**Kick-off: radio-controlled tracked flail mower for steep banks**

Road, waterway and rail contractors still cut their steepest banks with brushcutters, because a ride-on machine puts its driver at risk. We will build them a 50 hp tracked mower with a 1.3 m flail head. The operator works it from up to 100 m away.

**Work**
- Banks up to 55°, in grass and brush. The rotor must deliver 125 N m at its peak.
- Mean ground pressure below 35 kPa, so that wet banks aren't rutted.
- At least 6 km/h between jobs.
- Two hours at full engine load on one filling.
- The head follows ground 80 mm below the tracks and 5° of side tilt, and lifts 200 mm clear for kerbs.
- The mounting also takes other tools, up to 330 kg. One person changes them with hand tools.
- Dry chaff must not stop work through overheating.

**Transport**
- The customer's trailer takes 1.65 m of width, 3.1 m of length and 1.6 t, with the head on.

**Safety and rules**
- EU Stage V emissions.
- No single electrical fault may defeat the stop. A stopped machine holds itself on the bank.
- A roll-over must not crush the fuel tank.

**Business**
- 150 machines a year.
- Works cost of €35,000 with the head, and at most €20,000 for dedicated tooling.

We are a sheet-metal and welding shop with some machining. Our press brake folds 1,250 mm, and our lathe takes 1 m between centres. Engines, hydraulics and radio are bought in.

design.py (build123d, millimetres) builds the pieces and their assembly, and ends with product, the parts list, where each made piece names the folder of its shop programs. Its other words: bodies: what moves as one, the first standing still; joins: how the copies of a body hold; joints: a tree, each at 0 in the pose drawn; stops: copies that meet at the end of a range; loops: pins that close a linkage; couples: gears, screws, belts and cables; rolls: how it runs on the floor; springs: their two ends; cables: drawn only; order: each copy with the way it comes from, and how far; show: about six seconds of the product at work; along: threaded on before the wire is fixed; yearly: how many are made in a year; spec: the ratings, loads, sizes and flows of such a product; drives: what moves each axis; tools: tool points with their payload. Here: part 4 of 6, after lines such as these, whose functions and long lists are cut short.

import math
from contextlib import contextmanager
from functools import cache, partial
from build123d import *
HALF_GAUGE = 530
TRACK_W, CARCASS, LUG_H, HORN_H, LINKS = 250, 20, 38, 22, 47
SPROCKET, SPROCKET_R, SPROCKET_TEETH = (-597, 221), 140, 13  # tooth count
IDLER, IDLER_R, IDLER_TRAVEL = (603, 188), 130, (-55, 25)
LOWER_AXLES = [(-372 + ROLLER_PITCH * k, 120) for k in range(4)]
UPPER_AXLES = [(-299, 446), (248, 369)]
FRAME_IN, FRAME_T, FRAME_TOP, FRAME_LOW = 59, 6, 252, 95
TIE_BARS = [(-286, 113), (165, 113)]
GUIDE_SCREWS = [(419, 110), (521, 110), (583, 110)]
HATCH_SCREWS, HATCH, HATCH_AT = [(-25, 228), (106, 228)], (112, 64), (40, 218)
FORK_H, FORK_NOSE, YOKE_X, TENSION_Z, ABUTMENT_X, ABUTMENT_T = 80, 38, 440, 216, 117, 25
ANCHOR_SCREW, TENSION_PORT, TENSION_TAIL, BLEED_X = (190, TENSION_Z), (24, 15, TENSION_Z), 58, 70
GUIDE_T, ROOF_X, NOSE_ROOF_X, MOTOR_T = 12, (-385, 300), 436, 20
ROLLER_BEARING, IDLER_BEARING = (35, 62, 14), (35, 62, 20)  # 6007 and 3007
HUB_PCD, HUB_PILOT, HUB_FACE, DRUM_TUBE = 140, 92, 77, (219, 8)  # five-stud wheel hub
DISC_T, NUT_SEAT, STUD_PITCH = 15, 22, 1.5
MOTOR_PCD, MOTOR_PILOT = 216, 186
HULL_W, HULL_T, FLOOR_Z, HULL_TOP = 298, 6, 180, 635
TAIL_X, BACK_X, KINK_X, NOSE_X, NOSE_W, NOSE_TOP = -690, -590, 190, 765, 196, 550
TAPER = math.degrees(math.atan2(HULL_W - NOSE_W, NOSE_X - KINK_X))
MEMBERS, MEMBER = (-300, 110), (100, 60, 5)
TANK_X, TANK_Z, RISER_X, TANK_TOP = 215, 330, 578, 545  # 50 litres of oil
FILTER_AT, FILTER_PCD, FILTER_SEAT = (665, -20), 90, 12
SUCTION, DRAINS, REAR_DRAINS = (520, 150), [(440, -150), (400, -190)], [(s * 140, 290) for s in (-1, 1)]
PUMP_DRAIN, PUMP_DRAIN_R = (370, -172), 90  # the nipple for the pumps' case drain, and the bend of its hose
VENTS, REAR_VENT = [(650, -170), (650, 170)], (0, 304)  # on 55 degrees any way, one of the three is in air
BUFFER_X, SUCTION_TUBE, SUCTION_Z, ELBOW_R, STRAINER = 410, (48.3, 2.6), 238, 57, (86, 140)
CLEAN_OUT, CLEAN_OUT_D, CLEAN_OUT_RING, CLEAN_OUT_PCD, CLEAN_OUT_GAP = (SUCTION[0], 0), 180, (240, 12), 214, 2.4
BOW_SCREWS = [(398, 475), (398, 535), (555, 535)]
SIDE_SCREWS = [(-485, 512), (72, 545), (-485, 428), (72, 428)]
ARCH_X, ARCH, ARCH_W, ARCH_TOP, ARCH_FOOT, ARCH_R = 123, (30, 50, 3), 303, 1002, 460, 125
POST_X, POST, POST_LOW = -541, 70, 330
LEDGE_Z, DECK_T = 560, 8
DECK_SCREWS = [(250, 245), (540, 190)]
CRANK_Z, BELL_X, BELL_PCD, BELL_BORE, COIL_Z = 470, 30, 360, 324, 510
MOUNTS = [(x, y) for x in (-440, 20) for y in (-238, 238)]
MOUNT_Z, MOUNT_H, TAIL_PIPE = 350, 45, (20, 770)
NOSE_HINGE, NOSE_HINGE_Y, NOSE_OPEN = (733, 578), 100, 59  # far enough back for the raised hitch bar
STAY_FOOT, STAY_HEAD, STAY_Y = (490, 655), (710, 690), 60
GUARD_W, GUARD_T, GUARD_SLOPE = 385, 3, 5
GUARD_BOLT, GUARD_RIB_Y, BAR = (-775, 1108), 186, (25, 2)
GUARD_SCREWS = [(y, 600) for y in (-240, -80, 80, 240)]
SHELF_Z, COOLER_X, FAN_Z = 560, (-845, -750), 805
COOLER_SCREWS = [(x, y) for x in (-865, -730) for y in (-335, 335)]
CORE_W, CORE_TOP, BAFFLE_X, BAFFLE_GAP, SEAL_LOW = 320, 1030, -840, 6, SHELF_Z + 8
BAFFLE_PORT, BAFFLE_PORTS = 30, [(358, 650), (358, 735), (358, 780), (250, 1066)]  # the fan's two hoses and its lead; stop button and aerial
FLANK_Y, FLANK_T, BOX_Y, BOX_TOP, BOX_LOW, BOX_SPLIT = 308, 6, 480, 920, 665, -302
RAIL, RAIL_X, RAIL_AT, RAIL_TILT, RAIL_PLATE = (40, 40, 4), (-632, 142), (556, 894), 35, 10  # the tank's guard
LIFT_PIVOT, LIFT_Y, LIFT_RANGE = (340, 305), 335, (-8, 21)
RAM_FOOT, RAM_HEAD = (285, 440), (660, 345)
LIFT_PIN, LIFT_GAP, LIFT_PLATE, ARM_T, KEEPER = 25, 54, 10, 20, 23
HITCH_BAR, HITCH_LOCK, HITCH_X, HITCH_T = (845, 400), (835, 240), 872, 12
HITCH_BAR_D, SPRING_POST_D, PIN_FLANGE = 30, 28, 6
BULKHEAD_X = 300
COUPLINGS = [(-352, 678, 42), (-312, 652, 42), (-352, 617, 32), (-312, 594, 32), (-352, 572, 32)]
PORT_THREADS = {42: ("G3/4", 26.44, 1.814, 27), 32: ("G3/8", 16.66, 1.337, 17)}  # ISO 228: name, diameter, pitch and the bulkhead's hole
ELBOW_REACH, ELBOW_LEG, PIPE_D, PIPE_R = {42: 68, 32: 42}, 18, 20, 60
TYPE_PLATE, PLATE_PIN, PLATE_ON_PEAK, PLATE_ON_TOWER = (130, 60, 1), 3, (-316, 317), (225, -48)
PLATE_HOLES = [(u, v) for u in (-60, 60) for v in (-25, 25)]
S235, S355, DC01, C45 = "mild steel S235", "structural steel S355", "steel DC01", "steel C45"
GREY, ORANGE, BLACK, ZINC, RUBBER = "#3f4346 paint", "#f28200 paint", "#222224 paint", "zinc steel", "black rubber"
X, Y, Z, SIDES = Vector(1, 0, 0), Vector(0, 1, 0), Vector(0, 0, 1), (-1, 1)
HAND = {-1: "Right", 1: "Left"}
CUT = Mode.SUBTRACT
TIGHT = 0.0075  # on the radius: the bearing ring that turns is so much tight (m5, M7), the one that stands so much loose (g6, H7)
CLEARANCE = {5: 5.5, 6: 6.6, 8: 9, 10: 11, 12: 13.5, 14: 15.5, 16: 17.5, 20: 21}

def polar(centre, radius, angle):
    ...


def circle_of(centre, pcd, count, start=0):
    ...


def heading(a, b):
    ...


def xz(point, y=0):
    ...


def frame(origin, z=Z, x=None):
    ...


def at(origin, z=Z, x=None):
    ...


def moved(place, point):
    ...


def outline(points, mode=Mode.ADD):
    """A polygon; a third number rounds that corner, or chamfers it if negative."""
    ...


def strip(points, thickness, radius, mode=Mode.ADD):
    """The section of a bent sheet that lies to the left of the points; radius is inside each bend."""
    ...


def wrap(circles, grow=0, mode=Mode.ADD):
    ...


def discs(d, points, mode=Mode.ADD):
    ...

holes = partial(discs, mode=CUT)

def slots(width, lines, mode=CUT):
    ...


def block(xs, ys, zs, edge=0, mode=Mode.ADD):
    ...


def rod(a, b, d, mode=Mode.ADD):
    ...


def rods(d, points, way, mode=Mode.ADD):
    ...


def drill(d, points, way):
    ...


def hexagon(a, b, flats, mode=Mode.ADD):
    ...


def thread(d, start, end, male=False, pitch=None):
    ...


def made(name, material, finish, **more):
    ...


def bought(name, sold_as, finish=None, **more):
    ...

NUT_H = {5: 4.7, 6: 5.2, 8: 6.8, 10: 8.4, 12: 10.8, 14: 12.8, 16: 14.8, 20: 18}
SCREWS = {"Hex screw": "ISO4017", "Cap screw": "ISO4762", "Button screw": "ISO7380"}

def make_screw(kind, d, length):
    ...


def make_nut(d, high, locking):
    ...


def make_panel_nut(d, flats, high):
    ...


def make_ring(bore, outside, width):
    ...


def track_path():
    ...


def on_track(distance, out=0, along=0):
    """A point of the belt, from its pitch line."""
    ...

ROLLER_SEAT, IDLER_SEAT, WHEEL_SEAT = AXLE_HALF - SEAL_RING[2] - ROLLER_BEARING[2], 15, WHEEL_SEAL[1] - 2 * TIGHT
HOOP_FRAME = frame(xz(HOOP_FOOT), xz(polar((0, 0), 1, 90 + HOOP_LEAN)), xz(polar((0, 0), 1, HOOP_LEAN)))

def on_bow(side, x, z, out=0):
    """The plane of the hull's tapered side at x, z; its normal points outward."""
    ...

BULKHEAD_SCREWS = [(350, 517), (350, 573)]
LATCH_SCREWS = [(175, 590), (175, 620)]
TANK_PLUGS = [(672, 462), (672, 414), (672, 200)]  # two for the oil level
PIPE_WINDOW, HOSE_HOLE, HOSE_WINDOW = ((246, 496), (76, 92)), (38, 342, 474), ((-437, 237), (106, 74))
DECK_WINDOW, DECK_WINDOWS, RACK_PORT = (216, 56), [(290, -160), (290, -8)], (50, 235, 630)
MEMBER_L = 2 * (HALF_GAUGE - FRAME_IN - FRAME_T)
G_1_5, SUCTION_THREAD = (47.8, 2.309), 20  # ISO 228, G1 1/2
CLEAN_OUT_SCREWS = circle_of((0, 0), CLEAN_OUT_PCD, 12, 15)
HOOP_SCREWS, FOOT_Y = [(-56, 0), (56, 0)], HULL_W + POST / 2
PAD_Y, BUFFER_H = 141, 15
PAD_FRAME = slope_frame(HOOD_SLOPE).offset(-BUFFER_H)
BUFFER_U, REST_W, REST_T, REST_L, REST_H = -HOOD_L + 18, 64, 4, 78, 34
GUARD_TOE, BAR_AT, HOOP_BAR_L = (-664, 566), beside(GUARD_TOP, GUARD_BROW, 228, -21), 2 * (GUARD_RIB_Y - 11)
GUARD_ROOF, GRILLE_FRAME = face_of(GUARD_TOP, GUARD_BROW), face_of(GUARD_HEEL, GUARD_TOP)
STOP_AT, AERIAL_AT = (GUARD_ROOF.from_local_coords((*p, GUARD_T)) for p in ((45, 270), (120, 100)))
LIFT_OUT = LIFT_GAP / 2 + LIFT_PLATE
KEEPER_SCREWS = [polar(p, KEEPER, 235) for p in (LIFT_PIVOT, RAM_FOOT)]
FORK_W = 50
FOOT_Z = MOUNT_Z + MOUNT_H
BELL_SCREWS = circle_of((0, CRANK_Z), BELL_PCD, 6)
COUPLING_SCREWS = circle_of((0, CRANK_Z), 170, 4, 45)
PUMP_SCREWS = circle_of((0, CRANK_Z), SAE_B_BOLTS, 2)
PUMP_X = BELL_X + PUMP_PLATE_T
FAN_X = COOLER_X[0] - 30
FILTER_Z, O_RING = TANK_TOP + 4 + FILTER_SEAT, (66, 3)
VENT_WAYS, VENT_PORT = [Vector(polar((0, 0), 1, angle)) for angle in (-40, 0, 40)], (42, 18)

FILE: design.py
@bought("Breather", "tank breather with 0.35 bar valve, on a splash trap with three 10 mm hose spigots and an M12 stud", BLACK, grams=220, threads=[thread(12, (0, 0, 0), (0, 0, -10), True)])
def make_breather():  # it stays above the oil on any slope; the tank breathes by a vent that is in air, and the others drain the trap
    with BuildPart() as part:
        rod((0, 0, -10), (0, 0, 0), 12)
        hexagon((0, 0, 0), (0, 0, 8), 22)
        rod((0, 0, 8), (0, 0, 54), 46)
        for way in VENT_WAYS:
            rod(Z * VENT_PORT[1], Z * VENT_PORT[1] + way * VENT_PORT[0], 10)
    return part.part


# ---------------------------------------------------------------- valve bay and electrics
DECK_Z, RACK_Y, RACK_T, RACK_TOP = LEDGE_Z + DECK_T, -110, 6, 862
RACK_SCREWS = [(200, -76), (360, -76)]
RACK_X, RACK_STAY_W, RACK_STAY_TOP, RACK_STAY_Y, RACK_STAY_TAB = 168, 26, 775, 66, 42
RACK_STAY_SCREW = (RACK_X + RACK_STAY_W / 2, RACK_STAY_Y + RACK_STAY_TAB - RACK_STAY_W / 2)
BATTERY = ((200, 442), (40, 215), (DECK_Z, DECK_Z + 190))  # EN 50342 size L2
POLES = [Vector(x - 30 * s, BATTERY[1][0] + 25, BATTERY[2][1]) for s, x in zip(SIDES, BATTERY[0])]  # plus and minus
STRAP_SCREWS = [(BATTERY[0][0] - 20, 128), (BATTERY[0][1] + 20, 128)]
VALVE_SCREWS, COILS = [(470, -152), (470, 8)], [(x, y) for x in (438, 484) for y in (-140, -85, -30)] + [(484, 12)]
ACCUMULATOR_AT, BREATHER_AT = Vector(512, -116, 722), Vector(499, 70, 790)
RACK_FACE = frame((0, RACK_Y - RACK_T, 0), -Y, X)
CONTROL_AT, FUSES_AT, ISOLATOR_AT, BRAKE_VALVE_AT = (248, 735), (356, 700), (350, 625), (250, 832)
RACK_HOLES = {"control": [(-70, -58), (70, 58)], "fuses": [(0, -42), (0, 42)], "isolator": [(-33, 0), (33, 0)], "valve": [(-62, 0), (-20, 0)]}
RECEIVER_SCREWS = [(250, -80), (250, 50)]


@made("Deck", S235, GREY)
def make_deck():
    with BuildPart() as part:
        with BuildSketch(Plane.XY.offset(LEDGE_Z)):
            half = [(160, 270, 10), (570, 212, 10), (570, 150, 6), (518, 150, 12)]
            outline([(x, -y, r) for x, y, r in half] + half[::-1])
            holes(CLEARANCE[8], [(x, s * y) for x, y in DECK_SCREWS for s in SIDES])
            holes(8, RACK_SCREWS + [RACK_STAY_SCREW] + STRAP_SCREWS + VALVE_SCREWS)
            with Locations(*DECK_WINDOWS):
                RectangleRounded(*DECK_WINDOW, 20, mode=CUT)
        extrude(amount=DECK_T)
    return part.part


@made("Stay foot", S235, GREY)
def make_stay_foot():
    with BuildPart() as part:
        with BuildSketch(Plane.XZ):
            wrap([(*STAY_FOOT, 12), (STAY_FOOT[0] - 25, DECK_Z, 0), (STAY_FOOT[0] + 25, DECK_Z, 0)])
            holes(8, [STAY_FOOT])
        extrude(amount=3, both=True)
    return part.part


@made("Breather post", S235, GREY)
def make_breather_post():
    x, y, z = BREATHER_AT
    with BuildPart() as part:
        with BuildSketch(Plane.YZ.offset(x)):
            strip([(y + 60, DECK_Z), (y + 60, z), (y - 18, z)], 6, 6)
        extrude(amount=16, both=True)
        drill(12, [BREATHER_AT], Z * -6)
    return part.part


def rack_points(item, centre):
    return [RACK_FACE.from_local_coords((centre[0] + u, centre[1] + v)) for u, v in RACK_HOLES[item]]


@made("Rack", S235, BLACK)
def make_rack():
    with BuildPart() as part:
        with BuildSketch(Plane.YZ.offset(RACK_X)):
            strip([(70, RACK_TOP), (RACK_Y - RACK_T, RACK_TOP), (RACK_Y - RACK_T, DECK_Z), (-55, DECK_Z)], RACK_T, 6)
        extrude(amount=228)
        drill(6, [p for item, centre in zip(RACK_HOLES, (CONTROL_AT, FUSES_AT, ISOLATOR_AT, BRAKE_VALVE_AT)) for p in rack_points(item, centre)], Y * RACK_T)
        drill(6, [(*p, RACK_TOP) for p in RECEIVER_SCREWS], Z * -RACK_T)
        drill(CLEARANCE[8], [(*p, DECK_Z) for p in RACK_SCREWS], Z * RACK_T)
        drill(RACK_PORT[0], [xz(RACK_PORT[1:], RACK_Y)], Y * -RACK_T)
    return part.part


@made("Rack stay", S235, BLACK)
def make_rack_stay():  # behind the battery, it props the rack sideways against the beat of the tracks
    with BuildPart() as part:
        with BuildSketch(Plane.YZ.offset(RACK_X)):
            strip([(RACK_Y, RACK_STAY_TOP + RACK_STAY_TAB), (RACK_Y, RACK_STAY_TOP), (RACK_STAY_Y, DECK_Z), (RACK_STAY_Y + RACK_STAY_TAB, DECK_Z)], RACK_T, 8)
        extrude(amount=RACK_STAY_W)
        drill(CLEARANCE[8], [(*RACK_STAY_SCREW, DECK_Z)], Z * RACK_T)
    return part.part


@bought("Battery", "starter battery 12 V 60 Ah, size L2", "black plastic", grams=15000)
def make_battery():
    (x0, x1), (y0, y1), (z0, z1) = BATTERY
    with BuildPart() as part:
        block((x0 + 0.3, x1 - 0.3), (y0, y1), (z0, z1), 5)
        rods(18, POLES, Z * 18)
    return part.part


@bought("Battery terminal", "battery terminal with insulating cover", "black plastic", grams=70)
def make_battery_terminal():
    with BuildPart() as part:
        block((-17, 17), (-17, 17), (1, 24), 3)
        drill(18, [(0, 0, 0)], Z * 19)
    return part.part


@made("Battery stop", S235, GREY)
def make_battery_stop():
    with BuildPart() as part:
        with BuildSketch(Plane.XZ):
            outline([(250, DECK_Z), (390, DECK_Z), (390, DECK_Z + 20, 5), (250, DECK_Z + 20, 5)])
        extrude(amount=3, both=True)
    return part.part


@made("Battery strap", S235, ZINC)
def make_battery_strap():
    (x0, x1), (z0, z1) = BATTERY[0], BATTERY[2]
    with BuildPart() as part:
        with BuildSketch(Plane.XZ):
            strip([(x0 - 34, z0), (x0, z0), (x0, z1), (x1, z1), (x1, z0), (x1 + 34, z0)], 2, 3)
        extrude(amount=15, both=True)
        drill(CLEARANCE[8], [(x, 0, z0) for x, y in STRAP_SCREWS], Z * 2)
    return part.part


# Lift: its holding valves sit in the block. In float two seat valves pass them by, and open the rams' rod sides to the
# accumulator and their other sides to the tank.
# Speeds: a compensator at the inlet spills what the sections don't take. A flow regulator in each rod-side line works both ways:
# 2.2 l/min pass the lift's 152 cc in 4.1 s, and 1.6 l/min the hood's 56 cc in 2.1 s.
# Tension: a reducing valve at 40 bar and 2.4 l/min feeds each cylinder through a check valve of its own, which locks the oil in.
# In reverse the motor's peak of 3000 N m puts 39.4 kN, or 201 bar, on the idler. Only a stone in the track asks for more: the gas spring
# then yields from 205 bar, and each side's relief at 220. The seventh coil shuts the feed and opens both check valves to the tank.
VALVES = "service valve block, 18 l/min, 250 bar, 12 V coils: inlet compensator with relief at 200 bar, lift with holding and float valves and a 2.2 l/min flow regulator, auxiliary section with a 1.6 l/min flow regulator, track tension with reducing valve, 2.4 l/min flow regulator, two pilot-opened check valves and two reliefs at 220 bar"


@bought("Accumulator", "diaphragm accumulator 0.32 l, 210 bar, charged to 40 bar, M18x1.5", BLACK, grams=1400, threads=[thread(18, (0, 0, 0), (0, 0, -12), True)])
def make_accumulator():
    with BuildPart() as part:
        with BuildSketch(Plane.XZ):
            outline([(0, -12), (9, -12), (9, 0), (12, 0), (12, 18), (42, 18, 26), (42, 104, 30), (9, 104), (9, 112), (0, 112)])
        revolve(axis=Axis.Z)
        hexagon((0, 0, 0), (0, 0, 14), 27)
    return part.part


@bought("Valve block", VALVES, "aluminium", grams=13500, threads=[thread(18, ACCUMULATOR_AT, ACCUMULATOR_AT - X * 16)])
def make_valve_block():
    with BuildPart() as part:
        block((440, 500), (-165, 21), (DECK_Z, DECK_Z + 8))
        block((435, 505), (-130, -15), (DECK_Z + 8, 682))
        block((415, 512), (-195, 34), (680, 764), 2)
        for z in (702, 742):
            hexagon((510, 12, z), (536, 12, z), 22)  # the tension's two reliefs
            hexagon((510, -22, z), (530, -22, z), 22)  # the flow regulators of lift and hood
        drill(18, [ACCUMULATOR_AT], X * -16)
        for x in (438, 485):
            hexagon((x, -178, 680), (x, -178, 650), 24)
        for x in (415, 512):
            hexagon((x - 14, -170, 742), (x + 14, -170, 742), 22)
        hexagon((490, -190, 715), (490, -201, 715), 14)
        rods(20, [(*p, 764) for p in COILS], Z * 54)
        rods(27, [(*p, 808) for p in COILS], Z * 8)
        drill(CLEARANCE[8], [(*p, DECK_Z) for p in VALVE_SCREWS], Z * 8)
    return part.part


@bought("Valve coils", VALVES, "black plastic", grams=2800)
def make_valve_coils():
    with BuildPart() as part:
        block((417, 506), (-160, 30), (764, 772))
        for x, y in COILS:
            block((x - 20, x + 20), (y - 20, y + 20), (768, 808), 5)
        drill(20, [(*p, 764) for p in COILS], Z * 54)
    return part.part


@bought("Brake valve", "brake and two-speed solenoid valve, 12 V 2 x 14 W", "steel", grams=1500)
def make_brake_valve():
    with BuildPart() as part:
        block((-72, -10), (-18, 18), (0, 52), 2)
        rod((-41, 0, 52), (-41, 0, 60), 26)
        hexagon((-10, 0, 28), (6, 0, 28), 28)
        rod((6, 0, 28), (62, 0, 28), 38)
        drill(CLEARANCE[6], [(*p, 0) for p in RACK_HOLES["valve"]], Z * 60)
    return part.part


def footed(item, xs, ys):
    block(xs, ys, (0, 4))
    drill(CLEARANCE[6], [(*p, 0) for p in RACK_HOLES[item]], Z * 4)


@bought("Fuse box", "sealed fuse and relay box 12 V, 60 A main fuse, blade fuses 30, 20 and 5 A, starter, glow and run relays", "black plastic", grams=450)
def make_fuse_box():
    with BuildPart() as part:
        footed("fuses", (-14, 14), (-51, 51))
        block((-30, 30), (-30, 30), (0, 70), 4)
    return part.part


@bought("Isolator", "battery isolator switch 12 V 250 A with terminal covers", "#d21f26 plastic", grams=300)
def make_isolator():
    with BuildPart() as part:
        footed("isolator", (-42, 42), (-14, 14))
        block((-22, 22), (-20, 20), (0, 50), 3)
        for s in SIDES:
            block((s * 2, s * 22), (-30, 18), (44, 84), 4)
    return part.part


@bought("Receiver", "radio receiver 2.4 GHz, 12 V 5 W, CAN, with two safety relays, tilt sensor and TNC socket for an outside aerial", "#9c9d96 plastic", grams=900)
def make_receiver():
    with BuildPart() as part:
        block((-20, 20), (-75, 75), (0, 4))
        block((-75, 60), (-52, 52), (0, 42), 7)
        block((-45, 30), (-30, 30), (38, 44), 2)
        block((56, 80), (-30, 30), (6, 30), 2)
        drill(CLEARANCE[6], [(0, s * 65, 0) for s in SIDES], Z * 4)
    return part.part


BOARD, BOARD_Z = (112, 80, 1.6), 11
BOARD_HOLES = [(sx * 51, sy * 35) for sx in SIDES for sy in SIDES]
CASE, CASE_WALL, GASKET_T, LID_GAP = (144, 96, 42), 2.5, 3, 2
LID_HOLES = [(sx * 66, sy * 42) for sx in SIDES for sy in SIDES]
CASE_PORTS, PORT_Z, PLUG_Y = (-45, -22, 22, 45), 26, -15  # J1 to J4 on the board
SOCKETS, SOCKET_TAIL, PLUG_OUTLET, LID_THICK = (-46.5, -15.5, 15.5, 46.5), 7.5, (46, 42), 3


@made("Control case", "PA12", "black plastic")
def make_control_case():
    with BuildPart() as part:
        with BuildSketch():
            RectangleRounded(*CASE[:2], 6)
        extrude(amount=CASE[2])
        with BuildSketch(Plane.XY.offset(CASE_WALL)):
            RectangleRounded(CASE[0] - 2 * CASE_WALL, CASE[1] - 2 * CASE_WALL, 4)
            holes(10, LID_HOLES)
        extrude(amount=CASE[2], mode=CUT)
        with BuildSketch():
            slots(20, [((u, v), (u * 0.8, v * 0.6)) for u, v in RACK_HOLES["control"]], Mode.ADD)
            holes(CLEARANCE[6], RACK_HOLES["control"])
        extrude(amount=CASE_WALL + 1.5)
        rods(7, [(*p, 0) for p in BOARD_HOLES], Z * BOARD_Z)
        rods(5.6, [(*p, CASE[2]) for p in LID_HOLES], Z * LID_GAP)  # the lid seats on these
        drill(2.3, [(*p, BOARD_Z) for p in BOARD_HOLES], Z * -9)
        drill(2.3, [(*p, CASE[2] + LID_GAP) for p in LID_HOLES], Z * -12)
        drill(20.4, [(x, -CASE[1] / 2, PORT_Z) for x in SOCKETS], Y * CASE_WALL)
    return part.part


@made("Lid gasket", "foam", "black rubber")
def make_lid_gasket():  # closed-cell EPDM, squeezed by a third
    with BuildPart() as part:
        with BuildSketch():
            RectangleRounded(*CASE[:2], 6)
            RectangleRounded(CASE[0] - 10, CASE[1] - 10, 4, mode=CUT)
            discs(12, LID_HOLES)
            holes(5.8, LID_HOLES)
        extrude(amount=GASKET_T)
    return part.part


@made("Control lid", "aluminium 5052-H32", "black paint")
def make_control_lid():  # the gasket bows it by less than 0.05 mm between the screws
    with BuildPart() as part:
        with BuildSketch():
            RectangleRounded(*CASE[:2], 6)
            holes(3.3, LID_HOLES)
        extrude(amount=LID_THICK)
    return part.part


@made("Control board", "FR4", "green")
def make_control_board():  # lacquered against damp
    with BuildPart() as part:
        with BuildSketch():
            Rectangle(*BOARD[:2])
            holes(3.2, BOARD_HOLES)
        extrude(amount=BOARD[2])
    return part.part


# Each loom ends in a plug of its own keying, so the shut controller is fitted and swapped as a unit
@bought("Loom socket", "M23 panel socket, IP67, 8 to 19 poles, M20x1.5 with O-ring, and a pigtail to a Micro-Fit plug", ZINC, grams=70, threads=[thread(20, (0, 0, 0), (0, 0, -SOCKET_TAIL), True, 1.5), thread(23, (0, 0, 10), (0, 0, 20), True, 1)])
def make_loom_socket():
    with BuildPart() as part:
        rod((0, 0, -SOCKET_TAIL), (0, 0, 0), 20)
        hexagon((0, 0, 0), (0, 0, 5), 25)
        rod((0, 0, 5), (0, 0, 20), 23)
    return part.part


@bought("Loom plug", "keyed M23 angled plug, IP67, 8 to 19 poles, for cable of 7 to 14 mm", "black plastic", grams=120, threads=[thread(23, (0, 0, 10), (0, 0, 20), pitch=1)])
def make_loom_plug():  # from its socket's seat; its cable leaves along x
    low, reach = PLUG_OUTLET
    with BuildPart() as part:
        rod((0, 0, 10), (0, 0, 28), 27)
        rod((0, 0, 28), (0, 0, low + 12), 24)
        rod((0, 0, low), (reach, 0, low), 21)
        drill(23, [(0, 0, 10)], Z * 10)
    return part.part


bought("Socket nut", "brass panel nut M20x1.5", "brass", threads=[thread(20, (0, 0, 0), (0, 0, 4), pitch=1.5)])(partial(make_panel_nut, 20, 24, 4))


def make_tapping_screw(length):
    with BuildPart() as part:
        with BuildSketch(Plane.XZ):
            outline([(0, -length), (1.45, -length, -0.4), (1.45, 0), (2.8, 0), (2.8, 2.2, 1), (0, 2.2)])
        revolve(axis=Axis.Z)
    return part.part


bought("Washer M6", "wide washer ISO 7093 M6", ZINC)(partial(make_ring, 6.4, 18, 1.6))
bought("Case screw", "TAPPING 2.9x9.5")(partial(make_tapping_screw, 9.5))


@bought("Stop button", "emergency stop button 22 mm, 12 V, two opening contacts", "#d21f26 plastic", grams=60, threads=[thread(22, (0, 0, 0), (0, 0, -14), True)])
def make_stop_button():
    with BuildPart() as part:
        rod((0, 0, -40), (0, 0, 0), 22)
        rod((0, 0, 0), (0, 0, 14), 30)
        rod((0, 0, 14), (0, 0, 26), 40)
    return part.part


bought("Stop button nut", "ring nut M22x1.5", "black plastic", threads=[thread(22, (0, 0, 0), (0, 0, 7))])(partial(make_ring, 22, 30, 7))


@bought("Aerial", "flexible 2.4 GHz stub aerial, 110 mm, IP67, M16 through-hole foot, with 2.5 m of low-loss coaxial lead and TNC plug", RUBBER, grams=160, threads=[thread(16, (0, 0, 0), (0, 0, -14), True, 1.5)])
def make_aerial():  # on the guard's roof, the highest point, with a free view all round
    with BuildPart() as part:
        with BuildSketch(Plane.XZ):
            outline([(0, -14), (8, -14), (8, 0), (16, 0), (14, 16, 3), (7, 22), (5, 110, 4), (0, 110)])
        revolve(axis=Axis.Z)
    return part.part


bought("Aerial nut", "brass panel nut M16x1.5", "brass", threads=[thread(16, (0, 0, 0), (0, 0, 5), pitch=1.5)])(partial(make_panel_nut, 16, 22, 5))


@bought("Type plate", "blank anodised aluminium type plate 130x60x1, with four holes", "aluminium", material="aluminium 5052-H32")
def make_type_plate():
    with BuildPart() as part:
        with BuildSketch():
            RectangleRounded(*TYPE_PLATE[:2], 3)
            holes(PLATE_PIN + 0.3, PLATE_HOLES)
        extrude(amount=TYPE_PLATE[2])
    return part.part


@bought("Plate pin", "round-head grooved pin ISO 8746, 3x6", ZINC)
def make_plate_pin():  # drawn over its ridges
    with BuildPart() as part:
        with BuildSketch(Plane.XZ):
            outline([(0, -6), (PLATE_PIN / 2 + 0.05, -6, -0.4), (PLATE_PIN / 2 + 0.05, 0), (2.6, 0), (2.6, 1.9, 1.5), (0, 1.9)])
        revolve(axis=Axis.Z)
    return part.part


@bought("Beacon", "low amber LED beacon 12 V 6 W, one-bolt fixing", "#f59a23 plastic", grams=150, threads=[thread(6, (0, 0, 0), (0, 0, -14), True)])
def make_beacon():
    with BuildPart() as part:
        with BuildSketch(Plane.XZ):
            outline([(0, -14), (3, -14), (3, 0), (46, 0), (40, 34, 24), (0, 34)])
        revolve(axis=Axis.Z)
    return part.part


TRANSMITTER = "radio transmitter 2.4 GHz with two joysticks, stop button and its own battery"


@bought("Transmitter", TRANSMITTER, "black plastic", grams=1300)
def make_transmitter():
    with BuildPart() as part:
        with BuildSketch():
            RectangleRounded(200, 150, 50)
        extrude(amount=72)
        for x in (-25, 45):
            add(Solid.make_cone(24, 9, 34, Plane((x, -10, 72))))
            rod((x, -10, 100), (x, -10, 135), 15)
        with BuildLine(Plane.XY.offset(128)) as rail:
            FilletPolyline((-95, -62), (100, -62), (100, 62), (-95, 62), radius=34, close=True)
        with BuildSketch(frame(rail.wire() @ 0, rail.wire() % 0)):
            Circle(9)
        sweep(path=rail.wire())
        rods(15, [(x, y, 60) for x in (-55, 60) for y in (-62, 62)], Z * 68)
        rod((-20, -70, 55), (-20, -88, 55), 20)
        rods(7, [(x, y, 72) for x in (-78, -60) for y in (-30, -5, 20)], Z * 20)
    return part.part


@bought("Transmitter stop", TRANSMITTER, "#d21f26 plastic", grams=20)
def make_transmitter_stop():
    with BuildPart() as part:
        rod((14, -42, 72), (14, -42, 84), 18)
        rod((14, -42, 84), (14, -42, 98), 30)
    return part.part


@bought("Transmitter rim", TRANSMITTER, "#f2cf1d plastic", grams=300)
def make_transmitter_rim():
    with BuildPart() as part:
        with BuildSketch(Plane.XY.offset(38)):
            RectangleRounded(216, 166, 58)
            RectangleRounded(200, 150, 50, mode=CUT)
        extrude(amount=34)
        drill(20, [(-20, -70, 55)], Y * -20)
    return part.part


BULKHEAD_FOOT = on_bow(-1, BULKHEAD_SCREWS[0][0], 0)


@made("Bulkhead foot", S235, ZINC)
def make_bulkhead_foot():
    with BuildPart() as part:
        with BuildSketch(BULKHEAD_FOOT):
            outline([(502, -24, 6), (588, -24, 6), (588, 60, 4), (502, 60, 4)])
            holes(CLEARANCE[10], [(z, 0) for x, z in BULKHEAD_SCREWS])
        extrude(amount=6)
    return part.part


@made("Bulkhead", S235, ZINC)
def make_bulkhead():
    root = on_bow(-1, BULKHEAD_X - 6, 0).origin.Y - 6 / math.cos(math.radians(TAPER))
    with BuildPart() as part:
        with BuildSketch(Plane.YZ.offset(BULKHEAD_X)):
            outline([(root, 506), (root, 690, 10), (-310, 708, 10), (-382, 708, 14), (-382, 548, 14), (-325, 548, 10), (-310, 506)])
            for y, z, d in COUPLINGS:
                holes(PORT_THREADS[d][3], [(y, z)])
        extrude(amount=-6)
    return part.part


def make_coupling(d):
    """Both halves, coupled, with the hose's swaged end; ISO 16028."""
    with BuildPart() as part:
        rod((0, 0, -22), (0, 0, 0), PORT_THREADS[d][1])
        rod((0, 0, 0), (0, 0, 195), 20)
        hexagon((0, 0, 0), (0, 0, 16), d * 0.88)
        rod((0, 0, 16), (0, 0, 62), d)
        rod((0, 0, 62), (0, 0, 84), d * 0.82)
        hexagon((0, 0, 84), (0, 0, 104), d * 0.85)
        hexagon((0, 0, 116), (0, 0, 132), d * 0.75)
        rod((0, 0, 146), (0, 0, 195), d * 0.8)
    return part.part


def make_bulkhead_elbow(d):
    major, reach = PORT_THREADS[d][1], ELBOW_REACH[d]
    with BuildPart() as part:
        hexagon((0, 0, 0), (0, 0, 22), d - 10)
        hexagon((0, 0, reach * 0.56), (0, 0, reach * 0.72), d * 0.6)
        rod((0, 0, 20), (0, 0, reach), d * 0.45)
        add(Solid.make_sphere(d * 0.28, Plane((0, 0, reach))))
        rod((0, 0, reach), (ELBOW_LEG, 0, reach), d * 0.43)
        drill(major, [(0, 0, 0)], Z * 18)
    return part.part


for size, bore in ((42, 16), (32, 10)):
    port, major, pitch, _ = PORT_THREADS[size]
    bought(f"Coupling {size} mm", f"flat-face quick coupling ISO 16028 size {bore}, {port} bulkhead thread, with hose end", ZINC, threads=[thread(major, (0, 0, 0), (0, 0, -22), True, pitch)])(partial(make_coupling, size))
    bought(f"Bulkhead elbow {size} mm", f"swivel elbow with bulkhead nut, {port}", ZINC, threads=[thread(major, (0, 0, 0), (0, 0, 18), pitch=pitch)])(partial(make_bulkhead_elbow, size))


# ---------------------------------------------------------------- putting it together
# Screws without a lock nut or wedge washer are set with thread locker, which is not listed as a join
# The rotor is longer than the lathe, so its stubs are finished first and welded in a jig that holds both journals in line.
# With its lugs on, it goes out to be straightened on those journals, to 0.5 mm of run-out (8 kg mm), and balanced to G6.3.
PLACES, BODIES, JOINS, SPRINGS, STEPS, BODY = {}, {"hull": []}, [], [], [[]], ["hull"]


def put(piece, place=None, body=None, **joins):
    """Places a copy, joins it (weld=, press=, ...) to copies that are there, and gives its name."""
    PLACES.setdefault(piece, []).append(place or Location())
    copy = f"{piece}-{len(PLACES[piece])}"
    BODIES.setdefault(body or BODY[-1], []).append(copy)
    JOINS.extend([copy, other, kind] for kind, others in joins.items() for other in ([others] if isinstance(others, str) else others))
    return copy


def step(copies, way=None, travel=0, **how):
    STEPS[-1].append({"put": copies, **({"from": list(Vector(way).normalized()), "travel": travel} if way else {}), **how})
    return copies


def fit(piece, place=None, way=None, travel=0, body=None, **joins):
    return step([put(piece, place, body, **joins)], way, travel)[0]


@contextmanager
def aside(name, way=None, travel=0, body=None, **how):
    """What is put inside is built aside, and then comes in as one."""
    STEPS.append([])
    BODY.append(body or BODY[-1])
    yield
    BODY.pop()
    steps = STEPS.pop()
    STEPS[-1].append({"group": name, "steps": steps})
    step(["@" + name], way, travel, **how)


def fasten(copies, way, travel, then):
    """Together if the way is open; else one by one, each with the further moves that take it clear."""
    if not then:
        return step(copies, way, travel)
    for copy, moves in zip(copies, then):
        step([copy], path=[list(move) for move in (way * travel, *moves)])


def nuts(d, points, way, body=None, then=None):
    name = f"Lock nut M{d}"
    bought(name, f"ISO7040 M{d}")(partial(make_nut, d, NUT_H[d], True))
    fasten([put(name, at(p, way), body) for p in points], way, 2 * d + 8, then)


def weld_nuts(d, points, way, sheet, then=None):
    bought(f"Weld nut M{d}", f"tall hexagon nut DIN 6330 M{d}, in weldable steel", "steel", material=S235, threads=[thread(d, (0, 0, 0), (0, 0, 1.5 * d))])(partial(make_nut, d, 1.5 * d, False))
    fasten([put(f"Weld nut M{d}", at(p, way), weld=sheet) for p in points], way, 10, then)


WEDGE_WASHERS = {16: (17, 25.4, 3.4)}


def locked_screw(d, length, point, way, body=None):
    """A hexagon screw on a wedge-lock washer, for what turns or is undone often."""
    bought(f"Wedge washer M{d}", f"wedge-lock washer DIN 25201 M{d}", ZINC)(partial(make_ring, *WEDGE_WASHERS[d]))
    fit(f"Wedge washer M{d}", at(point, way), way, 10, body)
    hex_screws(d, length, [Vector(point) + way * WEDGE_WASHERS[d][2]], way, body=body)


def screws(kind, d, length, points, way, grip=0, body=None, then=None):
    """Heads at points, facing way; with a grip, a lock nut behind each."""
    name = f"{kind} M{d}x{length}"
    bought(name, f"{SCREWS[kind]} M{d}x{length}", ZINC)(partial(make_screw, kind, d, length))
    fasten([put(name, at(p, way), body) for p in points], way, length + 2, then)
    if grip:
        nuts(d, [Vector(p) - way * grip for p in points], -way, body, then=then)


hex_screws, cap_screws, button_screws = (partial(screws, kind) for kind in SCREWS)


def fit_bearing(name, place, way, shaft, seat, shaft_body, seat_body, travel=40):
    """Each ring is pressed on the copy named; with None it is a sliding fit."""
    step([put(f"{name} inner", place, shaft_body, press=shaft or []), put(f"{name} outer", place, seat_body, press=seat or [])], way, travel)


def sealed_bearing(name, centre, way, seat, width, wheel, axle_body, wheel_body):
    """A wheel's bearing, with the ring and the seal outside it."""
    fit_bearing(name, at(centre + way * seat, way), way, None, wheel, axle_body, wheel_body)
    fit("Seal ring", at(centre + way * (seat + width), way), way, 20, axle_body)
    fit("Wheel seal", at(centre + way * (seat + width + 0.5), way), way, 20, wheel_body, press=wheel)


def type_plate(place, holder):
    way = Plane(place).z_dir
    fit("Type plate", place, way, 10)
    step([put("Plate pin", place * Pos(*p, TYPE_PLATE[2]), press=holder) for p in PLATE_HOLES], way, 10)


def across(y):
    return Pos(0, y, 0)


def along(a, b, y):
    """At a, with z toward b and y across the machine."""
    way = xz(b) - xz(a)
    return at(xz(a, y), way, Y.cross(way))


def way_of(angle):
    return xz(polar((0, 0), 1, angle))


def hinge(place, angle, fixed, moving, way):
    """A torque hinge, opened by angle."""
    return step([put("Hinge fixed leaf", place, fixed), put("Hinge moving leaf", place * Rot(0, angle, 0), moving)], way, 30)


# 1. The hull and its track frames are welded, then painted.
floor = fit("Hull floor")
hull = {s: fit(f"{HAND[s]} hull side", None, Y * s, 100, weld=floor) for s in SIDES}
JOINS.append([hull[-1], hull[1], "weld"])
back = fit("Hull back", None, -X, 200, weld=[floor, *hull.values()])
weld_nuts(10, [(TAIL_X + HULL_T, y, z) for y, z in GUARD_SCREWS], X, back)
for s in SIDES:
    weld_nuts(10, [on_bow(s, *p, -HULL_T).origin for p in TANK_PLUGS], -on_bow(s, 0, 0).z_dir, hull[s])
    fit("Flank pad", across(s * (HULL_W + FLANK_Y) / 2), Y * s, 20, weld=hull[s])
members = [fit("Cross member", at((x, 0, FLOOR_Z + HULL_T + MEMBER[1] / 2), Y, X), Y, 800, weld=[floor, *hull.values()]) for x in MEMBERS]
with aside("tank top", path=[[0, 0, 40], [-40, 0, 0], [0, 0, 460]]):
    tank = fit("Oil tank top", weld=[floor, *hull.values()])
    fit("Filter seat", Pos(*FILTER_AT, TANK_TOP + 4), Z, 20, weld=tank)
    fit("Suction nipple", Pos(*SUCTION, TANK_Z + 4), Z, 10, weld=tank)
    fit("Pump drain nipple", Pos(*PUMP_DRAIN, TANK_Z + 4), Z, 10, weld=tank)
    suction = fit("Suction tube", Pos(*SUCTION, SUCTION_Z + ELBOW_R), -Z, 20, weld=tank)
    STRAINER_PLACE = at((SUCTION[0], SUCTION[1] - ELBOW_R, SUCTION_Z), -Y, Z)
    fit("Suction elbow", STRAINER_PLACE, -Z, 20, weld=suction)
    fit("Tank baffle", None, -Z, 20, weld=tank)
    fit("Buffer seat", Pos(BUFFER_X, 0, TANK_Z + 4), Z, 20, weld=tank)
    step([put("Drain nipple", Pos(x, y, z + 4), weld=tank) for points, z in ((DRAINS, TANK_Z), (VENTS, TANK_TOP)) for x, y in points], Z, 10)
    step([put("Drain nipple", at((TANK_X - 4, *p), -X), weld=tank) for p in (*REAR_DRAINS, REAR_VENT)], -X, 10)
under_floor = lambda down: at((*CLEAN_OUT, FLOOR_Z - down), -Z, X)
fit("Clean-out ring", under_floor(0), -Z, 20, weld=floor)
for s in SIDES:
    fit("Bow lug", across(s * NOSE_HINGE_Y), Z, 40, weld=tank)
    fit("Deck ledge", Pos(0, 0, LEDGE_Z - 4) * Rot(90 - 90 * s, 0, 0), Z, 100, weld=hull[s])
weld_nuts(10, [on_bow(-1, *p, -HULL_T).origin for p in BULKHEAD_SCREWS], -on_bow(-1, 0, 0).z_dir, hull[-1], then=[[Y * 120, Z * 300]] * 2)
for x, y in MOUNTS:
    fit("Engine bracket", Pos(x, y, MOUNT_Z) * Rot(0, 0, 180 * (y < 0)), Z, 340, weld=hull[-1 if y < 0 else 1])
arch = fit("Middle arch", Pos(ARCH_X, 0, ARCH_FOOT), Z, 230, weld=list(hull.values()))
fit("Arch ear", Pos(RAIL_X[1], 0, 0), Y, 20, weld=arch)
for s in SIDES:
    fit("Lift plate", across(s * (LIFT_Y - LIFT_OUT + LIFT_PLATE / 2)), Y * s, 200, weld=members[1])
    fit("Lift plate", across(s * (LIFT_Y + LIFT_OUT - LIFT_PLATE / 2)), Y * s, 120, weld=members[1])
    middle, plate_y = s * HALF_GAUGE, FRAME_IN + FRAME_T / 2
    with aside(f"{HAND[s]} track frame", Y * s, 60):
        inner = fit("Frame inner plate", across(middle - s * plate_y))
        webs = [fit("Abutment", Pos(x - MEMBERS[1], middle, 0), Y * s, 40, weld=inner) for x in MEMBERS]  # one behind each cross member
        guide = fit("Upper guide", across(middle - s * (FRAME_IN - GUIDE_T / 2)), Y * s, 40, weld=inner)
        nose_roof = fit("Nose roof", across(middle), Y * s, 40, weld=guide)
        with aside(f"{HAND[s]} outer plate", Y * s, 60):
            outer = fit("Frame outer plate", across(middle + s * plate_y), weld=webs)
            fit("Upper guide", across(middle + s * (FRAME_IN - GUIDE_T / 2)), Y * -s, 40, weld=[outer, nose_roof])
            for point in ((-345, 188), (425, 180)):
                fit("Lashing eye", at(xz(point, middle + s * (FRAME_IN + FRAME_T)), way_of(18).cross(Y * s), way_of(18)), Y * s, 40, weld=outer)
        fit("Frame roof", across(middle), Z, 60, weld=[inner, outer])
        for peak in ("Rear peak", "Front peak"):
            for plate, y in ((inner, middle - s * plate_y), (outer, middle + s * plate_y)):
                fit(peak, across(y), Z, 60, weld=plate)
        motor_plate = fit("Motor plate", across(s * (MEMBER_L - MOTOR_T) / 2), Y * -s, 40, weld=inner)
    JOINS.extend([inner, member, "weld"] for member in members)
    JOINS.append([motor_plate, members[0], "weld"])
    gusset = fit("Motor gusset", Pos(0, 0, POST_LOW - 4) * Rot(90 - 90 * s, 0, 0), -X, 340, weld=[hull[s], motor_plate])
    post = fit("Post", Pos(POST_X, s * FOOT_Y, POST_LOW), Z, 360, weld=[hull[s], gusset])
    fit("Outrigger", at((POST_X, s * (HULL_W + POST), POST_LOW + 22), Y * s, X), Z, 60, weld=[post, motor_plate])
    fit("Hoop seat", HOOP_FRAME.location * Pos(0, s * FOOT_Y, -10), Y * s, 80, weld=[post, hull[s]])


# 2. Lift
with aside("lift frame", X, 500, "lift"):
    tube = fit("Lift tube", at(xz(HITCH_LOCK), Y, X))
    arms = [fit("Lift arm", across(s * LIFT_Y), Y * s, 40, weld=tube) for s in SIDES]
    fit("Hitch bar", at(xz(HITCH_BAR), Y), Y, 760, weld=arms)
    bosses = [fit("Arm boss", at(xz(LIFT_PIVOT, s * LIFT_Y), Y), Y * s, 60, weld=arm) for s, arm in zip(SIDES, arms)]
    for s, boss, arm in zip(SIDES, bosses, arms):
        fit("Arm bush", at(xz(LIFT_PIVOT, s * (LIFT_Y - 25)), Y * s), Y * s, 60, press=boss)
        fit("Rod bush", at(xz(RAM_HEAD, s * (LIFT_Y - ARM_T / 2)), Y * s), Y * s, 30, press=arm)
for s in SIDES:
    y, hand = s * LIFT_Y, HAND[s].lower()
    step([put("Lift barrel", along(RAM_FOOT, RAM_HEAD, y), f"{hand} lift barrel"), put("Lift rod", Pos(xz(RAM_HEAD) - xz(RAM_FOOT)) * along(RAM_FOOT, RAM_HEAD, y), f"{hand} lift rod")], Z, 150)
    for point, keeper in zip((LIFT_PIVOT, RAM_FOOT), KEEPER_SCREWS):
        fit("Lift pin", at(xz(point, y + s * LIFT_OUT), Y * s, xz(keeper) - xz(point)), Y * s, 2 * LIFT_OUT + 2)
    hex_screws(8, 16, [xz(p, y + s * (LIFT_OUT + PIN_FLANGE)) for p in KEEPER_SCREWS], Y * s)
    fit("Rod pin", at(xz(RAM_HEAD, y + s * FORK_W / 2), Y * s), Y * s, 90, f"{hand} lift rod")
    fit("Axle washer", at(xz(RAM_HEAD, y - s * (FORK_W / 2 + 0.5)), Y * -s), Y * -s, 38, f"{hand} lift rod")  # it spans the thread's relief
    nuts(20, [xz(RAM_HEAD, y - s * (FORK_W / 2 + 8.5))], Y * -s, f"{hand} lift rod")

# 3. Running gear
LINK = track_path().length / LINKS
TOOTH_ANGLE = heading(SPROCKET, min(on_track(k * LINK) for k in range(LINKS)))

for s in SIDES:
    middle, hand, out = s * HALF_GAUGE, HAND[s].lower(), Y * s
    face = lambda point, w, more=0: xz(point, middle + w * (FRAME_IN + FRAME_T + more))
    with aside(f"{hand} tensioner", X, 620, f"{hand} fork"):
        yoke = fit("Fork yoke", across(middle))
        for w in SIDES:
            fit("Fork cheek", across(middle + w * 52), Y * w, 30, weld=yoke)
        step([put("Tension cylinder", across(middle), "hull"), put("Tension rod", across(middle))], -X, 40)
        hex_screws(12, 40, [(YOKE_X + 20, middle, TENSION_Z)], X)
        centre = at(xz(IDLER, middle), Y, X)
        with aside(f"{hand} idler", X, 200, f"{hand} idler"):
            hub = fit("Idler hub", centre)
            fit("Idler middle disc", centre, Y, 70, weld=hub)
            for w in SIDES:
                fit("Idler side disc", centre * Pos(0, 0, w * 37), Y * w, 30, weld=hub)
            for w in SIDES:
                fit("Idler circlip", at(xz(IDLER, middle + w * IDLER_SEAT), Y * -w), Y * w, 35, snap=hub)
            fit("Idler spacer", centre * Pos(0, 0, -IDLER_SEAT), Y, 70, f"{hand} fork")
            for w in SIDES:
                sealed_bearing("Idler bearing", xz(IDLER, middle), Y * w, IDLER_SEAT, IDLER_BEARING[2], hub, f"{hand} fork", None)
        fit("Idler axle", centre, Y, 125)
        step([put("Set screw M6x20", at(xz(IDLER, middle + w * 52) + X * (IDLER_BEARING[0] / 2 - TIGHT + 20), X)) for w in SIDES], X, 25)
    hex_screws(12, 25, [face(ANCHOR_SCREW, -s)], -out)
    fit("Bleed valve", at((BLEED_X, middle + s * 10, TENSION_Z), out), out, 70)
    for w in SIDES:
        fit("Lower guide", across(middle + w * (FRAME_IN - GUIDE_T / 2)), -Z, 100)
        hex_screws(10, 16, [face(p, w) for p in GUIDE_SCREWS[1:]], Y * w)
    fit("Nose tie bar", at(xz(GUIDE_SCREWS[0], middle), Y), -Z, 50)
    for w in SIDES:
        hex_screws(10, 35, [face(GUIDE_SCREWS[0], w)], Y * w)
    step([put("Tie bar", at(xz(p, middle), Y)) for p in TIE_BARS], -Z, 50)
    for w in SIDES:
        hex_screws(12, 25, [face(p, w) for p in TIE_BARS], Y * w)
    for k, point in enumerate(LOWER_AXLES + UPPER_AXLES):
        body = f"{hand} roller {k + 1}"
        with aside(body, Z if point in UPPER_AXLES else -Z, 120):
            roller = fit("Track roller", at(xz(point, middle), Y), body=body)
            fit("Roller axle", at(xz(point, middle), Y), Y, 125)
            for w in SIDES:
                sealed_bearing("Roller bearing", xz(point, middle), Y * w, ROLLER_SEAT, ROLLER_BEARING[2], roller, None, body)
    for w in SIDES:
        step([put("Axle washer", at(face(p, w), Y * w)) for p in LOWER_AXLES + UPPER_AXLES], Y * w, 20)
        cap_screws(20, 40, [face(p, w, 8) for p in LOWER_AXLES + UPPER_AXLES], Y * w)
    fit("Frame hatch", across(middle + s * (FRAME_IN + FRAME_T + 1.5)), out, 20)
    hex_screws(6, 10, [face(p, s, 3) for p in HATCH_SCREWS], out)
    wheel = at(xz(SPROCKET, middle), out, way_of(40))
    step([put("Track motor", at(xz(SPROCKET, middle), out, X)), put("Track motor hub", wheel, f"{hand} sprocket")], out, 200)
    hex_screws(12, 35, [face(p, -s, -14) for p in circle_of(SPROCKET, MOTOR_PCD, 6)], out)
    with aside(f"{hand} sprocket", out, 140, f"{hand} sprocket"):
        drum = fit("Sprocket drum", wheel * Pos(0, 0, 10))
        fit("Sprocket ring", at(xz(SPROCKET, middle), out, way_of(TOOTH_ANGLE)), -out, 30, weld=drum)
        fit("Sprocket disc", wheel * Pos(0, 0, HUB_FACE), out, 30, weld=drum)
    step([put("Wheel nut", wheel * Pos(*p, HUB_FACE + DISC_T), f"{hand} sprocket") for p in circle_of((0, 0), HUB_PCD, 5)], out, 30)
for s in SIDES:
    openings = [(PIPE_WINDOW[1][0], Plane(on_bow(s, *PIPE_WINDOW[0]).location * Rot(0, 0, 90))), (HOSE_HOLE[0], on_bow(s, *HOSE_HOLE[1:])), (HOSE_WINDOW[1][0], frame(xz(HOSE_WINDOW[0], s * HULL_W), Y * s, X))]
    for d, face in openings:
        fit(f"Grommet {d} mm", face.location, -face.z_dir, 20, snap=hull[s])
    fit(f"Grommet {TENSION_PORT[0]} mm", at(xz(TENSION_PORT[1:], s * MEMBER_L / 2), Y * -s), Y * -s, 20, snap=f"Frame inner plate-{1 + (s > 0)}")
type_plate(at(xz(PLATE_ON_PEAK, -HALF_GAUGE - FRAME_IN - FRAME_T), -Y, X), "Rear peak-2")

# 4. Engine with its pumps, under the arch and down onto its mounts
step([put("Engine mount", Pos(x, y, MOUNT_Z)) for x, y in MOUNTS], Z, 40)
nuts(12, [(x, y, MOUNT_Z - 8) for x, y in MOUNTS], -Z, then=[[Y * -y / 2, Z * 700] for x, y in MOUNTS])
fit("Pump buffer", Pos(BUFFER_X, 0, TANK_Z + 4 + FILTER_SEAT), Z, 20)
with aside("power pack", path=[[0, 0, 385], [-560, 0, 0], [0, 0, 400]]):
    step([put("Engine"), put("Exhaust set"), put("Crankshaft", body="crank")])
    fit("Pump coupling", None, X, 60, "crank")
    hex_screws(10, 30, [(5, *p) for p in COUPLING_SCREWS], X, body="crank")
    fit("Pump plate", at((BELL_X, 0, CRANK_Z), X, Y), X, 40)
    hex_screws(10, 30, [(PUMP_X, *p) for p in BELL_SCREWS], X)
    step([put("Pump stack"), put("Pump shaft", body="crank")], X, 60)
    hex_screws(12, 30, [(PUMP_X + 18, *p) for p in PUMP_SCREWS], X)
hex_screws(12, 30, [(x, y, FOOT_Z + 15) for x, y in MOUNTS], Z, then=[[Z * 32, Y * y / 2, Z * 700] for x, y in MOUNTS])
step([put("Suction strainer", STRAINER_PLACE)], path=[[0, -SUCTION_THREAD - 2, 0], [0, 0, -150]])
cover = under_floor(CLEAN_OUT_RING[1] + CLEAN_OUT_GAP)
fit("Clean-out gasket", under_floor(CLEAN_OUT_RING[1]), -Z, 10)
fit("Clean-out cover", cover, -Z, 20)
button_screws(8, 20, [moved(cover, (*p, 8)) for p in CLEAN_OUT_SCREWS], -Z)
fit("Plug seal", cover * Pos(0, 0, 8), -Z, 10)
button_screws(10, 10, [moved(cover, (0, 0, 9.5))], -Z)
fit("Filter O-ring", Pos(*FILTER_AT, FILTER_Z + O_RING[1] / 2), Z, 10)
fit("Return filter", Pos(*FILTER_AT, FILTER_Z), Z, 190)
hex_screws(6, 16, [(*p, FILTER_Z + 8) for p in circle_of(FILTER_AT, FILTER_PCD, 4, 45)], Z)
for s in SIDES:
    fit("Side cover", across(s * (HULL_W + 1.5)), Y * s, 20)
    hex_screws(6, 10, [xz(p, s * (HULL_W + 3)) for p in SIDE_SCREWS], Y * s)
    bow = on_bow(s, BOW_SCREWS[0][0], 0, 1.5)
    fit("Bow cover", at(bow.origin, Z, bow.z_dir.cross(Z) * s), bow.z_dir, 10)
    button_screws(6, 10, [on_bow(s, *p, 3).origin for p in BOW_SCREWS], bow.z_dir)
fit("Tail pipe", at(xz(TAIL_PIPE, 285), Y, X), Y, 60, clamp="Exhaust set-1")

# 5. Valve bay
with aside("deck", Z, 60):
    deck = fit("Deck")
    fit("Stay foot", across(STAY_Y + 8), Z, 30, weld=deck)
    fit("Breather post", None, Z, 30, weld=deck)
    step([put("Battery stop", across(y + s * 3.3), weld=deck) for s, y in zip(SIDES, BATTERY[1])], Z, 30)
    step([put(f"Grommet {DECK_WINDOW[0]} mm", Pos(*p, DECK_Z), snap=deck) for p in DECK_WINDOWS], Z, 20)
hex_screws(8, 16, [(x, s * y, DECK_Z) for x, y in DECK_SCREWS for s in SIDES], Z)
step([put("Valve block"), put("Valve coils")], Z, 60)
hex_screws(8, 16, [(*p, DECK_Z + 8) for p in VALVE_SCREWS], Z, then=[[X * 90, Z * 500]] * 2)
fit("Accumulator", at(ACCUMULATOR_AT, X), X, 20)
fit("Breather", Pos(BREATHER_AT), Z, 20)
on_rack = lambda centre: RACK_FACE.location * Pos(*centre)
with aside("rack", Z, 300):
    rack = fit("Rack")
    fit("Rack stay", None, -X, 40, weld=rack)
    fit(f"Grommet {RACK_PORT[0]} mm", on_rack(RACK_PORT[1:]), -Y, 20, snap=rack)
    with aside("controller", -Y, 30):
        fit("Control case", on_rack(CONTROL_AT))
        step([put("Loom socket", on_rack(CONTROL_AT) * at((x, -CASE[1] / 2, PORT_Z), -Y, Z)) for x in SOCKETS], -Z, 12)
        step([put("Socket nut", on_rack(CONTROL_AT) * at((x, CASE_WALL - CASE[1] / 2, PORT_Z), Y, X)) for x in SOCKETS], Z, 8)
        fit("Control board", on_rack(CONTROL_AT) * Pos(0, 0, BOARD_Z), -Y, 50)
        step([put("Case screw", on_rack(CONTROL_AT) * Pos(*p, BOARD_Z + BOARD[2])) for p in BOARD_HOLES], -Y, 45)
        fit("Lid gasket", on_rack(CONTROL_AT) * Pos(0, 0, CASE[2]), -Y, 10)
        fit("Control lid", on_rack(CONTROL_AT) * Pos(0, 0, CASE[2] + LID_GAP), -Y, 20)
        step([put("Case screw", on_rack(CONTROL_AT) * Pos(*p, CASE[2] + LID_GAP + LID_THICK)) for p in LID_HOLES], -Y, 15)
    step([put("Washer M6", at(p - Y * 4, -Y)) for p in rack_points("control", CONTROL_AT)], -Y, 10)
    hex_screws(6, 12, [p - Y * 5.6 for p in rack_points("control", CONTROL_AT)], -Y)
    for piece, item, centre, foot, length in (("Fuse box", "fuses", FUSES_AT, 4, 12), ("Isolator", "isolator", ISOLATOR_AT, 4, 12), ("Brake valve", "valve", BRAKE_VALVE_AT, 52, 60)):
        fit(piece, on_rack(centre), -Y, 30)
        cap_screws(6, length, [p - Y * foot for p in rack_points(item, centre)], -Y)
    fit("Receiver", Pos(250, -15, RACK_TOP), Z, 30)
    hex_screws(6, 12, [(*p, RACK_TOP + 4) for p in RECEIVER_SCREWS], Z)
hex_screws(8, 16, [(*p, DECK_Z + RACK_T) for p in RACK_SCREWS], Z, then=[[Z * 30, X * 15, Y * 200, Z * 500]] * 2)
hex_screws(8, 16, [(*RACK_STAY_SCREW, DECK_Z + RACK_T)], Z)
PLUGS = [on_rack(CONTROL_AT) * at((x, -CASE[1] / 2, PORT_Z), -Y, Z) for x in SOCKETS]
step([put("Loom plug", place) for place in PLUGS], path=[[0, 0, -14], [0, -60, 0], [0, 0, 400]])
step([put("Battery")], path=[[0, 0, 75], [0, 300, 0]])
fit("Battery strap", across(STRAP_SCREWS[0][1]), Z, 220)
hex_screws(8, 12, [(*p, DECK_Z + 2) for p in STRAP_SCREWS], Z)
step([put("Battery terminal", Pos(p), press="Battery-1") for p in POLES], Z, 25)  # each is squeezed on by its pinch bolt
bow = on_bow(-1, 0, 0).z_dir
with aside("bulkhead", bow, 30):
    fit("Bulkhead", None, bow, 30, weld=fit("Bulkhead foot"))
hex_screws(10, 25, [on_bow(-1, *p, 6).origin for p in BULKHEAD_SCREWS], bow)
step([put(f"Coupling {d} mm", at((BULKHEAD_X, y, z), X, Z)) for y, z, d in COUPLINGS], X, 30)
ELBOW_WAYS = [Vector(0, -0.5 * (k == 2), -0.87).normalized() for k in range(len(COUPLINGS))]  # the third is turned out, past the fifth
step([put(f"Bulkhead elbow {d} mm", at((BULKHEAD_X - 6, y, z), -X, way)) for (y, z, d), way in zip(COUPLINGS, ELBOW_WAYS)], -X, 20)
for s in SIDES:
    fit("Hood latch", at(xz(LATCH_SCREWS[0], s * HULL_W), Y * s, Z), Y * s, 20)
    button_screws(6, 12, [xz(p, s * (HULL_W + 6)) for p in LATCH_SCREWS], Y * s)
    step([put("Plug seal", on_bow(s, *p).location) for p in TANK_PLUGS], on_bow(s, 0, 0).z_dir, 10)
    hex_screws(10, 20, [on_bow(s, *p, 1.5).origin for p in TANK_PLUGS], on_bow(s, 0, 0).z_dir)

# 6. Roll hoop, cooler guard and cooler
with aside("hoop", HOOP_FRAME.z_dir, 500):
    hoop = fit("Roll hoop", HOOP_FRAME.location)
    fit("Hoop ear", Pos(RAIL_X[0] - RAIL_PLATE, 0, 0), Y, 20, weld=hoop)
    for s in SIDES:
        fit("Hoop foot", HOOP_FRAME.location * across(s * FOOT_Y), -HOOP_FRAME.z_dir, 20, weld=hoop)
        fit("Hoop lug", across(s * (GUARD_RIB_Y - 7)), -HOOP_FRAME.x_dir, 30, weld=hoop)
        rest = fit("Hood rest", across(s * PAD_Y), HOOP_FRAME.x_dir, 30, weld=hoop)
        for w in SIDES:
            fit("Rest cheek", across(s * PAD_Y + w * (REST_W / 2 + 1.5)), Y * w, 20, weld=rest)
    fit("Hoop bar", at(xz(BAR_AT, -HOOP_BAR_L / 2), Y), -X, 60, weld=["Hoop lug-1", "Hoop lug-2"])
    step([put("Hood magnet", PAD_FRAME.location * Pos(BUFFER_U, s * PAD_Y, 0)) for s in SIDES], PAD_FRAME.z_dir, 18)
    nuts(6, [PAD_FRAME.from_local_coords((BUFFER_U, s * PAD_Y, -4)) for s in SIDES], -PAD_FRAME.z_dir)
hex_screws(12, 25, [HOOP_FRAME.from_local_coords((u, s * FOOT_Y, 0)) for s in SIDES for u, v in HOOP_SCREWS], HOOP_FRAME.z_dir)
with aside("cooler guard", -X, 120):
    guard_floor = fit("Guard floor")
    guard_sides = [fit("Guard side", across(s * (GUARD_W - GUARD_T / 2)), Z, 30, weld=guard_floor) for s in SIDES]
    low_baffle = fit("Shelf baffle", None, Z, 600, weld=[guard_floor, *guard_sides])
    shelf = fit("Cooler shelf", None, Z, 600, weld=[low_baffle, *guard_sides])
    baffle = fit("Cooler baffle", None, Z, 600, weld=[shelf, *guard_sides])
    roof = fit("Guard roof", None, Z, 30, weld=[baffle, *guard_sides])
    for s, side in zip(SIDES, guard_sides):
        rib = fit("Guard rib", across(s * GUARD_RIB_Y), Z, 60, weld=roof)
        fit("Guard bar", at(xz(BAR_AT, s * (GUARD_RIB_Y + 3)), Y * s), X, 60, weld=[rib, side])
    step([put("Core top seal", at((BAFFLE_X, 0, CORE_TOP), -Y, X), glue=baffle)], path=[[0, 0, -20], [-300, 0, 0]])
    for s in SIDES:
        step([put("Core side seal", at((BAFFLE_X, s * CORE_W, (CORE_TOP + SEAL_LOW) / 2), Z * s, X), glue=baffle)], path=[[0, -20 * s, 0], [-300, 0, 0]])
    step([put(f"Grommet {BAFFLE_PORT} mm", at((BAFFLE_X, *p), -X), snap=baffle) for p in BAFFLE_PORTS], -X, 300)
    fit("Aerial", at(AERIAL_AT, GUARD_ROOF.z_dir), GUARD_ROOF.z_dir, 30)
    fit("Aerial nut", at(AERIAL_AT - GUARD_ROOF.z_dir * GUARD_T, -GUARD_ROOF.z_dir), -GUARD_ROOF.z_dir, 20)
    fit("Stop button", at(STOP_AT, GUARD_ROOF.z_dir), GUARD_ROOF.z_dir, 50)
    fit("Stop button nut", at(STOP_AT - GUARD_ROOF.z_dir * GUARD_T, -GUARD_ROOF.z_dir), -GUARD_ROOF.z_dir, 45)
hex_screws(10, 20, [(TAIL_X - GUARD_T, y, z) for y, z in GUARD_SCREWS], -X)
for s in SIDES:
    hex_screws(12, 30, [xz(GUARD_BOLT, s * (GUARD_RIB_Y + 3))], Y * s, 14)
step([put("Cooler"), put("Header tank"), put("Fan", at((FAN_X, 0, FAN_Z), X), "fan")], -X, 460)
hex_screws(8, 16, [(*p, SHELF_Z + 6) for p in COOLER_SCREWS[:2]], Z, then=[[X * -300]] * 2)
hex_screws(8, 16, [(*p, SHELF_Z + 6) for p in COOLER_SCREWS[2:]], Z, then=[[Z * 120, Y * s * -105, X * 110, Z * 500] for s in SIDES])
